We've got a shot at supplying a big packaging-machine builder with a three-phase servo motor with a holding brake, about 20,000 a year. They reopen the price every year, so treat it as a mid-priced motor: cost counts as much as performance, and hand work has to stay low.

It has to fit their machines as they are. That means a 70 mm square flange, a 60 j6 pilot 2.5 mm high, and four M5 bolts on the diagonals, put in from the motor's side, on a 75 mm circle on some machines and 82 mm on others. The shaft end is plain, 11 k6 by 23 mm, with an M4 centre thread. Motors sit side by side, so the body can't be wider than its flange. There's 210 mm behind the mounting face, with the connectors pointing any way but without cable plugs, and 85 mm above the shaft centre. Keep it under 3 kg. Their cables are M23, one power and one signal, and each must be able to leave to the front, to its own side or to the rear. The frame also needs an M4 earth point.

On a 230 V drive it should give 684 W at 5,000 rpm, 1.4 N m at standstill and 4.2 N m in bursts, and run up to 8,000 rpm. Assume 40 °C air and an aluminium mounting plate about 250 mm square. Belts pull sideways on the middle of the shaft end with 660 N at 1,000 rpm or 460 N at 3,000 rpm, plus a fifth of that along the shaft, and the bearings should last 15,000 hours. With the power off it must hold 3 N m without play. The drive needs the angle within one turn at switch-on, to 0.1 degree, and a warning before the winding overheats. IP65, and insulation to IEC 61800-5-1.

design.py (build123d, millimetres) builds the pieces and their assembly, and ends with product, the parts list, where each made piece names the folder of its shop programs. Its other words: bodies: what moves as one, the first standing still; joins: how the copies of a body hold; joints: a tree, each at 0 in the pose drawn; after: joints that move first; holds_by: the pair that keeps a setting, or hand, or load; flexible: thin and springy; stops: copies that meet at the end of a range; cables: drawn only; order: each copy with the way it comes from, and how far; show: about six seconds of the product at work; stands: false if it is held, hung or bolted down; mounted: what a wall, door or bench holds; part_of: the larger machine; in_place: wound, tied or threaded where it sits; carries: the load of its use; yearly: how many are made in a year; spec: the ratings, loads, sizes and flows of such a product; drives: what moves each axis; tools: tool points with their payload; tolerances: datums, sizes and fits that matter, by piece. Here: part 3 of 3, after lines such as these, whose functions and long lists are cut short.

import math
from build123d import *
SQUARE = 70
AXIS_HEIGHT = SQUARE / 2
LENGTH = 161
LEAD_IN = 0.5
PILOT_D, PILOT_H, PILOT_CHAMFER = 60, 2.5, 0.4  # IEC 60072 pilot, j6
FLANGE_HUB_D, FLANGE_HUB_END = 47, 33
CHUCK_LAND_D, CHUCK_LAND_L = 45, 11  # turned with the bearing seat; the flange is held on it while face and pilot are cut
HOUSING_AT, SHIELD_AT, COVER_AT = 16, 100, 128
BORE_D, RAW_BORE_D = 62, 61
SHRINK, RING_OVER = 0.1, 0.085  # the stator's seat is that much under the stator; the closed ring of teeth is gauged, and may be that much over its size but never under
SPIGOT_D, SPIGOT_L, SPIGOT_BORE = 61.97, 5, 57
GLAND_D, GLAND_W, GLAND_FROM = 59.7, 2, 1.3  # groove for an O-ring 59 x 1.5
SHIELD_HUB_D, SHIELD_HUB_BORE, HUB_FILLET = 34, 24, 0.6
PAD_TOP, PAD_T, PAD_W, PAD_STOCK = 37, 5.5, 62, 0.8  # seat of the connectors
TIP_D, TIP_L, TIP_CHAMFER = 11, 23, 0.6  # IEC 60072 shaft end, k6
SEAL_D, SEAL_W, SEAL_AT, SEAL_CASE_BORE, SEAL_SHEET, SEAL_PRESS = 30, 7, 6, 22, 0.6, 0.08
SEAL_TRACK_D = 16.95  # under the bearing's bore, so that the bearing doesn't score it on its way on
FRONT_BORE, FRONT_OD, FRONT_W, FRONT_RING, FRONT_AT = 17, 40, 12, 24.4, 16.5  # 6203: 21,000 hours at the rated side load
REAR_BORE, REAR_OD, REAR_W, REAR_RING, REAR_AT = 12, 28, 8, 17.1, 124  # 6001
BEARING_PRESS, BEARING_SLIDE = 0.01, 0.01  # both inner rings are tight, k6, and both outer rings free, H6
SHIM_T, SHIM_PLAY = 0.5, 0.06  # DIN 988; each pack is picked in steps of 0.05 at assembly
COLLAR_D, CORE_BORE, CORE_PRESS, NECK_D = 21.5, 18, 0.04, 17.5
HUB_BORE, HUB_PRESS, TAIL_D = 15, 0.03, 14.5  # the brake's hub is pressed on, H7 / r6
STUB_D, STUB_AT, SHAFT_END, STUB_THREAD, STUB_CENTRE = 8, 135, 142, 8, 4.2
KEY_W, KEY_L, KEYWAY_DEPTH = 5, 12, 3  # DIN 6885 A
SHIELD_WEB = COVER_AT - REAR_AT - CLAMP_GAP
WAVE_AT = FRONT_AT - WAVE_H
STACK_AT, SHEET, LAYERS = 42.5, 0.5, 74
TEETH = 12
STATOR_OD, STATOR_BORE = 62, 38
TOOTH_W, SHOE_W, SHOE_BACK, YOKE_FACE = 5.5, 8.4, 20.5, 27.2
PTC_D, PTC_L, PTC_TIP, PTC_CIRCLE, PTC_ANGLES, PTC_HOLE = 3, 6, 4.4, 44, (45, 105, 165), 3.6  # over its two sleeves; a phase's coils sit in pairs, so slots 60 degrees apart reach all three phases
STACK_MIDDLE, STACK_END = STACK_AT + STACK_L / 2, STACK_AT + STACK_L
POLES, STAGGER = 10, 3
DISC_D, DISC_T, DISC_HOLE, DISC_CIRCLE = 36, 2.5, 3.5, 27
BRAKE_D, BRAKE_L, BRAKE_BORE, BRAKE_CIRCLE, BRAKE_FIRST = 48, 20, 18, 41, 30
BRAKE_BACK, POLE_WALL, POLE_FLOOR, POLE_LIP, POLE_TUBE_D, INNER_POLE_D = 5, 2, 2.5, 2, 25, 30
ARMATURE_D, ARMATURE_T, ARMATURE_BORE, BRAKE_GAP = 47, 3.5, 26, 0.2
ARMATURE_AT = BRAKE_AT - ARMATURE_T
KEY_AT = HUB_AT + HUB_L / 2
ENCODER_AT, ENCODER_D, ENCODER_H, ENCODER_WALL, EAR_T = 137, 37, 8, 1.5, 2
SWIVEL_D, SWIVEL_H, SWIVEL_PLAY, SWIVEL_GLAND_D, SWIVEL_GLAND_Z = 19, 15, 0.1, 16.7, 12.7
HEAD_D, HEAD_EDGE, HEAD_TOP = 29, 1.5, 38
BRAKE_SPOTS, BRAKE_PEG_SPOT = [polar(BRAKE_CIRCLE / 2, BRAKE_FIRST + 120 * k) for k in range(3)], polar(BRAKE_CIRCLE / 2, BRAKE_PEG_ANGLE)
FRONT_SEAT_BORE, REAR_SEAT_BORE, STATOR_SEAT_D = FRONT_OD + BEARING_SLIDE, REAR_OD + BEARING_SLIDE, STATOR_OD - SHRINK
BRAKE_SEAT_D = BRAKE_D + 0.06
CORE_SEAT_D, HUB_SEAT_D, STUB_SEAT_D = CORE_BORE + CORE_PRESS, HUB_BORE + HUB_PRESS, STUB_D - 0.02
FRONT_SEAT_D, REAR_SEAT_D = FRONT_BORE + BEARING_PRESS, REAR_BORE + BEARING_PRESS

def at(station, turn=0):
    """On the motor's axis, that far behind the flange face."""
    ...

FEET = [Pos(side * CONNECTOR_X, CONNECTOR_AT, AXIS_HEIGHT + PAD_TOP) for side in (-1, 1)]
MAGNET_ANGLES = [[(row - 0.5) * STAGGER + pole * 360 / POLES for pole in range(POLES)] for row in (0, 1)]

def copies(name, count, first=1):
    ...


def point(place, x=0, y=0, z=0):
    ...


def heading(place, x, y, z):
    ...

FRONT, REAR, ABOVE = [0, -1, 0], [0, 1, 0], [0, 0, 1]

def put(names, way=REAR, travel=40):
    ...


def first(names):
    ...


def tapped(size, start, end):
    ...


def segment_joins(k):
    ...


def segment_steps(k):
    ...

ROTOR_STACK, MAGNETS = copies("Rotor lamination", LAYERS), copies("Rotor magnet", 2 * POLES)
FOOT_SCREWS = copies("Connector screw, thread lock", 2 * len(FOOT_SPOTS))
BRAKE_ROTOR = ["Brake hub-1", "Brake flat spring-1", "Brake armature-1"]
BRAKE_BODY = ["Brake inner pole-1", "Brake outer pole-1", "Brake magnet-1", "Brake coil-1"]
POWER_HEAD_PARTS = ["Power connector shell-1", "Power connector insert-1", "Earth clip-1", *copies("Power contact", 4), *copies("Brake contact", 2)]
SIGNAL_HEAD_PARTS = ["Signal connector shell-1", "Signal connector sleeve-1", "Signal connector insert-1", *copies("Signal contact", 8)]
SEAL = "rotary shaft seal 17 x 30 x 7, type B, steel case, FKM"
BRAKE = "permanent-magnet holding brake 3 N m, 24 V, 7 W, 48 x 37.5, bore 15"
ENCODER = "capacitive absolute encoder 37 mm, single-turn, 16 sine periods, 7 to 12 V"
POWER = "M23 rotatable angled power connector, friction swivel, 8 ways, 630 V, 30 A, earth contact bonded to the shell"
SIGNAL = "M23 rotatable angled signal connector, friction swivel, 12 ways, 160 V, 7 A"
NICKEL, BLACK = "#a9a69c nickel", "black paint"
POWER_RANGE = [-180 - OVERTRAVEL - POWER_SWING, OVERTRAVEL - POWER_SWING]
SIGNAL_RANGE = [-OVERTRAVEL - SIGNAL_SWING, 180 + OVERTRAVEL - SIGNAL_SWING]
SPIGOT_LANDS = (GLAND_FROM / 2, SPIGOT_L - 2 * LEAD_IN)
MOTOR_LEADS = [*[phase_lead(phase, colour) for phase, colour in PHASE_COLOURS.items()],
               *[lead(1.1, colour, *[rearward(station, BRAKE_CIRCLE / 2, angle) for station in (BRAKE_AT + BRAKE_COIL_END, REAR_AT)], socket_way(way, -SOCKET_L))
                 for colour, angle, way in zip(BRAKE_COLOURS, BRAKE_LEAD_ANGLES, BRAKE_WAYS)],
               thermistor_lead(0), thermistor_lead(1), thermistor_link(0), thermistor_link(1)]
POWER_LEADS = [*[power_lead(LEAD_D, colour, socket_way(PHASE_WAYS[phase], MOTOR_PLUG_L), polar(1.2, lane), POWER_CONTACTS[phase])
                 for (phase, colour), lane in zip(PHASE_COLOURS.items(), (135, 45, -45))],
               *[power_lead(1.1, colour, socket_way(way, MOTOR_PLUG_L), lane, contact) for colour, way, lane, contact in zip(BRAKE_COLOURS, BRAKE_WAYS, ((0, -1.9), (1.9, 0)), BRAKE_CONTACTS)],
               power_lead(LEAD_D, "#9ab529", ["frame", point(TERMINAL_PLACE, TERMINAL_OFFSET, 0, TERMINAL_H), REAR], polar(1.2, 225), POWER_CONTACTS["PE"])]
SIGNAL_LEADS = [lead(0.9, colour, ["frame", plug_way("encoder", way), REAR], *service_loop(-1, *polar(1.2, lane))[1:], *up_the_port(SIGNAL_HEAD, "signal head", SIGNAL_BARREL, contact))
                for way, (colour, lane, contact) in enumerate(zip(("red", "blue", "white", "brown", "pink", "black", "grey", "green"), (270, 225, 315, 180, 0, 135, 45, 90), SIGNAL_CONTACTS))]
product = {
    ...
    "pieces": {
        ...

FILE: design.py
        "Front bearing outer ring": {"bought": "BEARING 6203"},
        "Rear bearing inner ring": {"bought": "BEARING 6001"},
        "Rear bearing outer ring": {"bought": "BEARING 6001"},
        "Wave washer": {"bought": "wave spring washer for bearing 6203, 39.6 x 33.2 x 0.5, 70 N", "material": "spring steel", "finish": "bright steel", "grams": 1.4, "flexible": True},
        **{f"{place} shim": {"bought": f"shim ring {size} x {SHIM_T}, steel, DIN 988", "material": "steel strip, cold rolled", "finish": "steel", "grams": grams}
           for place, size, grams in (("Wave washer", "28 x 40", 2.5), ("Inner ring", "12 x 18", 0.55), ("Brake gap", "15 x 21", 0.7))},
        "Bearing circlip": {"bought": "shaft circlip DIN 471 12 x 1, groove 11.5 x 1.1", "material": "spring steel", "finish": "blackened spring steel", "grams": 0.5},
        "Hub circlip": {"bought": "shaft circlip DIN 471 15 x 1, groove 14.3 x 1.1", "material": "spring steel", "finish": "blackened spring steel", "grams": 0.7},
        "Shaft seal case": {"bought": SEAL, "material": "steel", "finish": "bright steel", "grams": 4},
        "Shaft seal lip": {"bought": SEAL, "material": "rubber FKM", "finish": "black rubber", "grams": 1.5},
        "Body O-ring": {"bought": "ORING 59x1.5"},
        "Foot O-ring": {"bought": "ORING 16x1.5"},
        "Brake key": {"bought": "parallel key DIN6885 A 5 x 5 x 12, steel C45", "material": "steel C45", "finish": "bright steel", "grams": 2.1},
        "Brake hub": {"bought": BRAKE, "material": "steel", "finish": "blackened steel", "grams": 51},
        "Brake flat spring": {"bought": BRAKE, "material": "spring steel", "finish": "bright steel", "grams": 1.8, "flexible": True},
        "Brake armature": {"bought": BRAKE, "material": "steel", "finish": "grey steel", "grams": 33},
        "Brake outer pole": {"bought": BRAKE, "material": "steel", "finish": "zinc steel", "grams": 49},
        "Brake inner pole": {"bought": BRAKE, "material": "steel", "finish": "zinc steel", "grams": 91,
                             "threads": [tapped(3, (*spot, BRAKE_L), (*spot, BRAKE_L - BRAKE_BACK)) for spot in BRAKE_SPOTS]},
        "Brake magnet": {"bought": BRAKE, "material": "NdFeB", "finish": "nickel", "grams": 6.5},
        "Brake coil": {"bought": BRAKE, "material": "copper", "finish": "copper", "grams": 53},

        "Encoder body": {"bought": ENCODER, "material": "PPS-GF40", "finish": "black plastic", "grams": 7},
        "Encoder board": {"bought": ENCODER, "material": "FR4", "finish": "green plastic", "grams": 4},
        "Encoder rotor": {"bought": ENCODER, "material": "steel hub, polymer vane", "finish": "#d8cfb4 plastic", "grams": 5},
        "Encoder screen": {"bought": ENCODER, "material": "steel", "finish": "tin", "grams": 4.5},
        "Encoder plug": {"bought": "crimp plug 8 ways, 1.25 mm pitch, keyed", "material": "PA6", "finish": "white plastic", "grams": 0.3},
        "Thermistor plug": {"bought": "crimp plug 2 ways, 1.25 mm pitch, keyed", "material": "PA6", "finish": "white plastic", "grams": 0.1},
        "Motor socket": {"bought": "crimp socket with mounting ear, 2 x 3 ways, 3 mm pitch, 600 V, 12 A, keyed", "material": "PA6 V0", "finish": "white plastic", "grams": 1.8},
        "Motor plug": {"bought": "crimp plug with latch, 2 x 3 ways, 3 mm pitch, 600 V, 12 A, keyed", "material": "PA6 V0", "finish": "black plastic", "grams": 1.2},
        "Earth terminal": {"bought": "bare ring terminal M3, angled, 0.5 to 1 mm2", "material": "copper", "finish": "tin", "grams": 0.7},
        **{f"{kind} connector foot": {"bought": unit, "material": "zinc", "finish": NICKEL, "grams": 19} for kind, unit in (("Power", POWER), ("Signal", SIGNAL))},
        **{f"{kind} swivel O-ring": {"bought": unit, "material": "rubber FKM", "finish": "black rubber", "grams": 0.2} for kind, unit in (("Power", POWER), ("Signal", SIGNAL))},
        "Power connector shell": {"bought": POWER, "material": "zinc", "finish": NICKEL, "grams": 95},
        "Earth clip": {"bought": POWER, "material": "phosphor bronze", "finish": "tin", "grams": 0.2},
        "Power connector insert": {"bought": POWER, "material": "PA6-GF30 V0", "finish": "#807e72 plastic", "grams": 4},
        "Power contact": {"bought": POWER, "material": "brass", "finish": "gold", "grams": 1.1},
        "Brake contact": {"bought": POWER, "material": "brass", "finish": "gold", "grams": 0.3},
        "Signal connector shell": {"bought": SIGNAL, "material": "zinc", "finish": NICKEL, "grams": 85},
        "Signal connector sleeve": {"bought": SIGNAL, "material": "PBT-GF30 V0", "finish": "#3f5a35 plastic", "grams": 3},
        "Signal connector insert": {"bought": SIGNAL, "material": "PBT-GF30 V0", "finish": "#666a5e plastic", "grams": 3.5},
        "Signal contact": {"bought": SIGNAL, "material": "brass", "finish": "gold", "grams": 0.3},
        "Tie screw": {"bought": "ISO4762 M4x100"},
        "Tie screw seal": {"bought": "bonded sealing washer M4, 4.5 x 7 x 1", "material": "zinc steel", "finish": "zinc steel", "grams": 0.15},
        "Cover screw, thread lock": {"bought": "ISO4762 M3x16"},
        "Brake screw, thread lock": {"bought": "ISO4762 M3x8"},
        "Encoder screw, thread lock": {"bought": "ISO4762 M3x8"},
        "Encoder rotor screw, thread lock": {"bought": "ISO4762 M3x8"},
        "Socket screw, thread lock": {"bought": "ISO4762 M3x8"},
        "Connector screw, thread lock": {"bought": "ISO4762 M3x8"},
        "Earth terminal screw": {"bought": "ISO4762 M3x8"},
        "Terminal lock washer": {"bought": "spring lock washer M3, DIN 127 B, 3.1 x 6.2 x 0.8", "material": "zinc steel", "finish": "zinc steel", "grams": 0.1},
        "Earth screw": {"bought": "ISO4762 M4x8", "finish": NICKEL},
        "Earth washer": {"bought": "ISO7089 M4", "finish": NICKEL},
        "Earth lock washer": {"bought": "spring lock washer M4, DIN 127 B, 4.1 x 7.6 x 0.9", "material": "zinc steel", "finish": NICKEL, "grams": 0.2},
        "Rating label": {"bought": "self-adhesive polyester label 50 x 26", "material": "PET", "finish": "light grey plastic", "grams": 0.3},
    },
    "bodies": {
        "frame": ["Front flange-1"],
        "rotor": ["Shaft-1", *ROTOR_STACK, *MAGNETS, "Magnet band-1", *copies("Balance disc", 2), "Front bearing inner ring-1", "Rear bearing inner ring-1", "Bearing circlip-1",
                  "Inner ring shim-1", *copies("Brake gap shim", 2), "Hub circlip-1", "Brake key-1", "Brake hub-1", "Brake flat spring-1", "Encoder rotor-1", "Encoder rotor screw, thread lock-1"],
        "armature": ["Brake armature-1"],  # the flat spring is riveted to hub and armature by turns, and bends between them; it is listed with the hub
        "power head": POWER_HEAD_PARTS,
        "signal head": SIGNAL_HEAD_PARTS,
    },
    "joins": [
        *[join for k in range(TEETH) for join in segment_joins(k)],
        [f"Stator lamination-{LAYERS // 2}", "Stator housing-1", "press"],  # the shrunk housing grips the whole ring of teeth; one sheet is listed
        *[[name, f"Stator coil-{2 * k + 2}", "glue"] for k, name in enumerate(copies("Thermistor", len(PTC_ANGLES)))], ["Wall liner-1", "Stator housing-1", "glue"], ["Rating label-1", "Stator housing-1", "glue"],
        ["Lead guide-1", "Winding board-1", "glue"],  # pegged, and impregnated with the stator
        *[[a, b, "glue"] for a, b in zip(ROTOR_STACK, ROTOR_STACK[1:])],  # bonding varnish on the sheet
        *[[name, "Shaft-1", "press"] for name in (*ROTOR_STACK, *copies("Balance disc", 2), "Front bearing inner ring-1", "Rear bearing inner ring-1", "Brake hub-1")],
        *[[name, ROTOR_STACK[(k // POLES) * LAYERS // 2 + LAYERS // 4], "glue"] for k, name in enumerate(MAGNETS)],  # each is bonded to all 37 sheets under it; one is listed
        *[["Magnet band-1", name, "glue"] for name in MAGNETS],
        ["Balance disc-1", ROTOR_STACK[0], "glue"], ["Balance disc-2", ROTOR_STACK[-1], "glue"],
        ["Shaft seal case-1", "Front flange-1", "press"],
        ["Bearing circlip-1", "Shaft-1", "snap"], ["Hub circlip-1", "Shaft-1", "snap"], ["Motor plug-1", "Motor socket-1", "snap"],
        *[[plug, "Encoder board-1", "press"] for plug in ("Encoder plug-1", "Thermistor plug-1")],  # each is held by its contacts' springs and a friction lock, and pulled by hand
    ],
    "joints": [
        {"name": "shaft", "type": "hinge", "on": "frame", "moves": "rotor", "at": point(at(FRONT_AT + FRONT_W / 2)), "axis": REAR, "after": {"brake release": BRAKE_GAP}},
        {"name": "brake release", "type": "slide", "on": "rotor", "moves": "armature", "at": point(at(ARMATURE_AT)), "axis": FRONT, "range": [0, BRAKE_GAP]},
        {"name": "power swivel", "type": "hinge", "on": "frame", "moves": "power head", "at": point(FEET[0], z=SWIVEL_GLAND_Z), "axis": ABOVE,
         "range": POWER_RANGE, "holds_by": ["Power connector shell-1", "Power connector foot-1"]},
        {"name": "signal swivel", "type": "hinge", "on": "frame", "moves": "signal head", "at": point(FEET[1], z=SWIVEL_GLAND_Z), "axis": ABOVE,
         "range": SIGNAL_RANGE, "holds_by": ["Signal connector shell-1", "Signal connector foot-1"]},
    ],
    "stops": [
        {"joint": "brake release", "at": 0, "between": ["Brake armature-1", "Brake outer pole-1"]},
        {"joint": "brake release", "at": BRAKE_GAP, "between": ["Brake armature-1", "Brake hub-1"]},
        *[{"joint": "power swivel", "at": end, "between": ["Power connector shell-1", "Power connector foot-1"]} for end in POWER_RANGE],
        *[{"joint": "signal swivel", "at": end, "between": ["Signal connector shell-1", "Signal connector foot-1"]} for end in SIGNAL_RANGE],
    ],
    "drives": [
        # The torques are those at stall, and the speed is the highest that it may run at. On a 230 V drive it gives 1.3 N m at 5,000 rpm, its rating,
        #   and the peak torque up to 4,000 rpm; above 6,500 rpm the drive weakens the field, and the lasting torque falls to about 1 N m at 8,000 rpm.
        {"joint": "shaft", "by": ["Stator coil-1", "Rotor magnet-1"], "rated": 1.4, "peak": 4.2, "speed": 8000 * 6, "brake": True},
        # The coil doesn't push: it cancels the magnet's pull of 400 N, and the flat spring then draws the armature back
        {"joint": "brake release", "by": ["Brake coil-1", "Brake armature-1"], "rated": 400, "peak": 400, "speed": 2.5, "with": "shaft"},
    ],
    "tools": [{"on": "Shaft-1", "at": point(at(-TIP_L / 2)), "payload_kg": 47}],  # not a mass that it moves: the side load of 460 N at 3,000 rpm
    "carries": [{"on": ["Shaft-1"], "newtons": 660}],  # the side load at 1,000 rpm
    # The drive, with its fuses, current limit, safe torque off and stop circuit, sits in the machine's cabinet; the motor meets it at the two connectors.
    # Rails: three phases from the drive's 325 V link, 2.85 A at stall and 9.6 A peak; 24 V, 0.3 A from its brake output;
    #   7 to 12 V, 50 mA from its encoder port.
    # Motor: the drive's bridge, power contacts U, V and W (30 A), 0.5 mm2 leads to the motor plug (12 A), and from its socket along the guide to the winding board.
    # Brake: the drive's brake output, the two thin power contacts, the same plug and socket, the red and blue leads to its coil.
    # Encoder: the drive's encoder port, eight signal contacts and leads (supply, sine and cosine with references, RS-485) to its plug.
    # Thermistors: the encoder's temperature input, a plug of its own, two white double-sleeved leads in their own lane of the guide, and three beads in series.
    # Earth: the middle power contact is clipped to its shell, and a green-yellow 0.5 mm2 lead takes it to a ring terminal on the rear shield.
    #   The connectors' feet, the cover's collars and screw seats and the body's joint faces are machined bare; the flange has a second earth screw.
    "cables": [*MOTOR_LEADS, *POWER_LEADS, *SIGNAL_LEADS],
    "order": [
        *[segment_steps(k) for k in range(TEETH)],
        {"group": "stator", "steps": [first("@tooth 1"), *[put(f"@tooth {k + 1}", travel=50) for k in range(1, TEETH)],
                                      put("Winding board-1", travel=10), put(copies("Thermistor", len(PTC_ANGLES)), travel=10), put("Lead guide-1", travel=10)]},
        # The housing is shrunk on at 200 C. A mandrel rounds the stator's bore, and its blade in a slot opening clocks the stator to the housing's flats.
        {"group": "wound housing", "steps": [first("Stator housing-1"), put("@stator", travel=60), put("Wall liner-1", travel=60), put("Rating label-1", [1, 0, 0], 5)]},
        {"group": "core", "steps": [first(ROTOR_STACK[0]), *[put(sheet, travel=2) for sheet in ROTOR_STACK[1:]]]},
        {"group": "rotor", "steps": [
            first("Shaft-1"), put("Balance disc-1", travel=105), put("@core", travel=105),
            *[put(name, heading(at(0, angle), 1, 0, 0), 10) for name, angle in zip(MAGNETS, sum(MAGNET_ANGLES, []))],
            put("Balance disc-2", travel=70), {"put": ["Magnet band-1"], "in_place": "wound"}, put(["Front bearing outer ring-1", "Front bearing inner ring-1"], FRONT, 55),
            put("Brake gap shim-1", travel=60), put("Brake key-1", ABOVE, 10)]},
        # The seal is pressed into the bare flange, which lies on the end of its hub.
        {"group": "flange", "steps": [
            first("Front flange-1"), put(["Shaft seal case-1", "Shaft seal lip-1"], FRONT, 15), put("Wave washer shim-1", travel=25), put("Wave washer-1", travel=25)]},
        # The rotor stands with its shaft's shoulder on a sleeve anvil, which takes the force of pressing the brake's hub and the rear bearing on.
        #   The flange waits below on a sprung ring, its greased seal spread on that sleeve, and is raised until the wave washer touches the front bearing.
        first("@rotor"), put("@flange", FRONT, 60),
        put("Body O-ring-1", travel=130), put("@wound housing", travel=130),
        # The brake's gap is gauged from the shoulder of the rear bearing, and its shims are picked before the hub is pressed on.
        put(BRAKE_ROTOR, travel=60), put("Brake gap shim-2", travel=45), put("Hub circlip-1", travel=45),
        {"group": "shield", "steps": [
            first("Rear shield-1"), put("Body O-ring-2", FRONT, 10), put(["Rear bearing outer ring-1", "Rear bearing inner ring-1"], FRONT, 45),
            put(BRAKE_BODY, FRONT, 40), put(copies("Brake screw, thread lock", 3), travel=20)]},
        # A sleeve through the shield's hub presses on the bearing's inner ring; the tie screws then draw flange and housing up against the wave washer.
        put("@shield", travel=60), put(copies("Tie screw seal", 4), travel=35), put(copies("Tie screw", 4), travel=135),
        put("Inner ring shim-1", travel=15), put("Bearing circlip-1", travel=15),
        # The encoder's angle to the winding is measured on the finished motor, and stored in its memory.
        put(["Encoder body-1", "Encoder board-1", "Encoder rotor-1", "Encoder screen-1"], travel=15), put(copies("Encoder screw, thread lock", 2), travel=15), put("Encoder rotor screw, thread lock-1", travel=15),
        put("Motor socket-1", travel=15), put("Socket screw, thread lock-1", travel=15), put("Thermistor plug-1", travel=10),
        # The cover is wired and tested on its own. Each head is swung to the rear while the two screws under its barrel go in.
        {"group": "cover", "steps": [
            first("Encoder cover-1"), put("Cover gasket-1", FRONT, 5), put(copies("Port sleeve grommet", 2), ABOVE, 12), put(copies("Foot O-ring", 2), ABOVE, 18),
            put(["Power connector foot-1", "Power swivel O-ring-1", *POWER_HEAD_PARTS], ABOVE, 20), put(["Signal connector foot-1", "Signal swivel O-ring-1", *SIGNAL_HEAD_PARTS], ABOVE, 20),
            put(FOOT_SCREWS[::2], ABOVE, 45), put(FOOT_SCREWS[1::2], ABOVE, 45)]},
        # Its two plugs and its earth terminal go on while it is held beside the motor.
        put("Earth terminal-1", travel=15), put("Terminal lock washer-1", travel=15), put("Earth terminal screw-1", travel=15), put("Motor plug-1", travel=10), put("Encoder plug-1", travel=10),
        {"put": ["Power cable tie-1", "Signal cable tie-1"], "in_place": "tied"},
        put("@cover", travel=60), put(copies("Cover screw, thread lock", 4), travel=45),
        put("Earth washer-1", ABOVE, 5), put("Earth washer-2", ABOVE, 5), put("Earth lock washer-1", ABOVE, 5), put("Earth screw-1", ABOVE, 12),
    ],
    "show": [
        {"move": {"power swivel": -90}, "seconds": 0.5},
        {"move": {"signal swivel": 95}, "seconds": 0.5},
        {"move": {"brake release": BRAKE_GAP}, "seconds": 0.3},
        {"move": {"shaft": 1080}, "seconds": 2.2},
        {"move": {"shaft": 720}, "seconds": 1.2},
        {"move": {"brake release": 0}, "seconds": 0.3},
        {"move": {"signal swivel": 0}, "seconds": 0.5},
        {"move": {"power swivel": 0}, "seconds": 0.5},
    ],
    # Brake and encoder are both placed from the rear bearing. With its width and end play, and 80 K of warming, the brake's gap stays
    #   between 0.15 and 0.3, and the encoder's rotor between 0.1 ahead of its place and 0.26 behind it, of the 0.3 that it may.
    "tolerances": {
        "Front flange": {"general": "ISO 2768-mK", "datums": [[SQUARE / 2 - 2, 0, 0], [PILOT_D / 2, 0, -1]], "features": [
            {"at": [PILOT_D / 2, 0, -1], "size": [-0.007, 0.012]},  # j6
            {"at": [SEAL_D / 2, 0, SEAL_AT + SEAL_W / 2], "size": "H8"},
            {"at": [FRONT_SEAT_BORE / 2, 0, FRONT_AT + FRONT_W / 2], "size": "JS6", "position": 0.03, "ra": 0.8},
            {"at": [CHUCK_LAND_D / 2, 0, FLANGE_HUB_END - CHUCK_LAND_L / 2], "size": "JS8", "position": 0.03},
            *[{"at": [SPIGOT_D / 2, 0, HOUSING_AT + land], "size": "JS7", "position": 0.03} for land in SPIGOT_LANDS],
            {"at": [FRONT_OD / 2 - 2, 0, WAVE_AT - SHIM_T], "place": 0.05}, {"at": [BORE_D / 2 + 2, 0, HOUSING_AT], "place": 0.05}]},
        "Stator housing": {"general": "ISO 2768-mK", "datums": [[BORE_D / 2 + 2, 0, 0], [STATOR_SEAT_D / 2, 0, STACK_MIDDLE - HOUSING_AT]], "features": [
            {"at": [STATOR_SEAT_D / 2, 0, STACK_MIDDLE - HOUSING_AT], "size": "JS6", "ra": 1.6},
            *[{"at": [BORE_D / 2, 0, z], "size": "H7", "position": 0.03} for z in (SPIGOT_L, SHIELD_AT - HOUSING_AT - SPIGOT_L)],
            {"at": [BORE_D / 2 + 2, 0, SHIELD_AT - HOUSING_AT], "place": 0.05}]},
        "Rear shield": {"general": "ISO 2768-mK", "datums": [[BORE_D / 2 + 2, 0, SHIELD_AT - COVER_AT], [SPIGOT_D / 2, 0, SHIELD_AT - COVER_AT - GLAND_FROM / 2]], "features": [
            *[{"at": [SPIGOT_D / 2, 0, SHIELD_AT - COVER_AT - land], "size": "JS7"} for land in SPIGOT_LANDS],
            {"at": [REAR_SEAT_BORE / 2, 0, REAR_AT + REAR_W / 2 - COVER_AT], "size": "JS6", "position": 0.02, "ra": 0.8},
            {"at": [BRAKE_SEAT_D / 2, 0, -SHIELD_WEB - LEAD_IN], "size": "JS8", "position": 0.03},
            {"at": [SHIELD_HUB_BORE / 2, 0, ENCODER_AT - COVER_AT - 1], "size": "H8", "position": 0.03},
            {"at": [BRAKE_CIRCLE / 2, 0, -SHIELD_WEB], "place": 0.05},
            *[{"at": [REAR_OD / 2 - 1, 0, station - COVER_AT], "place": 0.03} for station in (REAR_AT + REAR_W, ENCODER_AT)]]},
        "Shaft": {"general": "ISO 2768-mK", "datums": [[REAR_BORE / 2 + 0.8, 0, REAR_AT], [FRONT_SEAT_D / 2, 0, FRONT_AT + FRONT_W / 2]], "features": [
            {"at": [TIP_D / 2, 0, -TIP_L / 2], "size": [0, 0.012], "position": 0.01, "ra": 0.4},  # k6
            *[{"at": [d / 2, 0, station], "size": [0.001 - BEARING_PRESS, 0.012 - BEARING_PRESS], "position": 0.01, "ra": 0.4}  # k6
              for d, station in ((FRONT_SEAT_D, FRONT_AT + FRONT_W / 2), (REAR_SEAT_D, REAR_AT + REAR_W / 2))],
            {"at": [SEAL_TRACK_D / 2, 0, SEAL_AT + SEAL_W / 2], "size": "js8", "position": 0.02, "ra": 0.4},
            {"at": [CORE_SEAT_D / 2, 0, STACK_MIDDLE], "size": "js6", "position": 0.02},
            {"at": [HUB_SEAT_D / 2, 0, KEY_AT], "size": [0.023 - HUB_PRESS, 0.034 - HUB_PRESS], "position": 0.02},  # r6
            {"at": [0, HUB_BORE / 2 - KEYWAY_DEPTH / 2, KEY_AT + KEY_L / 2], "size": [-0.03, 0]},  # the keyway's width and round ends, N9
            {"at": [STUB_SEAT_D / 2, 0, SHAFT_END - 2], "size": "js6", "position": 0.01},
            {"at": [STUB_D / 2 - 1, 0, SHAFT_END], "place": 0.03}, {"at": [FRONT_BORE / 2 + 1, 0, FRONT_AT + FRONT_W], "place": 0.1}]},
        "Balance disc": {"general": "ISO 2768-mK", "datums": [[DISC_D / 2 - 1, 0, 0], [CORE_BORE / 2, 0, DISC_T / 2]], "features": [{"at": [CORE_BORE / 2, 0, DISC_T / 2], "size": "H7"}]},
        "Stator lamination": {"general": "ISO 2768-fH", "datums": [[YOKE_FACE, 0, 0], [STATOR_OD / 2, 0, SHEET / 2]], "features": [
            {"at": [STATOR_OD / 2, 0, SHEET / 2], "size": [0, RING_OVER]}]},  # over twelve teeth with their joints shut; the die's joint faces are trimmed to give it
        "Rotor lamination": {"general": "ISO 2768-fH", "datums": [[CORE_BORE / 2 + 2, 0, 0], [CORE_BORE / 2, 0, SHEET / 2]], "features": [
            {"at": [CORE_BORE / 2, 0, SHEET / 2], "size": [-0.03, 0.025]}]},  # 0.01 to 0.075 tight on the shaft
    },
    # The 230 V is the drive's supply; its link is rectified mains, and the winding is insulated for that. The 684 W is given at the shaft
    "spec": {"grams": 2600, "size": [SQUARE, LENGTH + TIP_L, AXIS_HEIGHT + PAD_TOP + HEAD_TOP], "volts": 230, "watts": 684, "ip": 65, "rpm": 8000,
             "loads": [{"joint": "shaft", "newton_metres": 4.2}]},
}
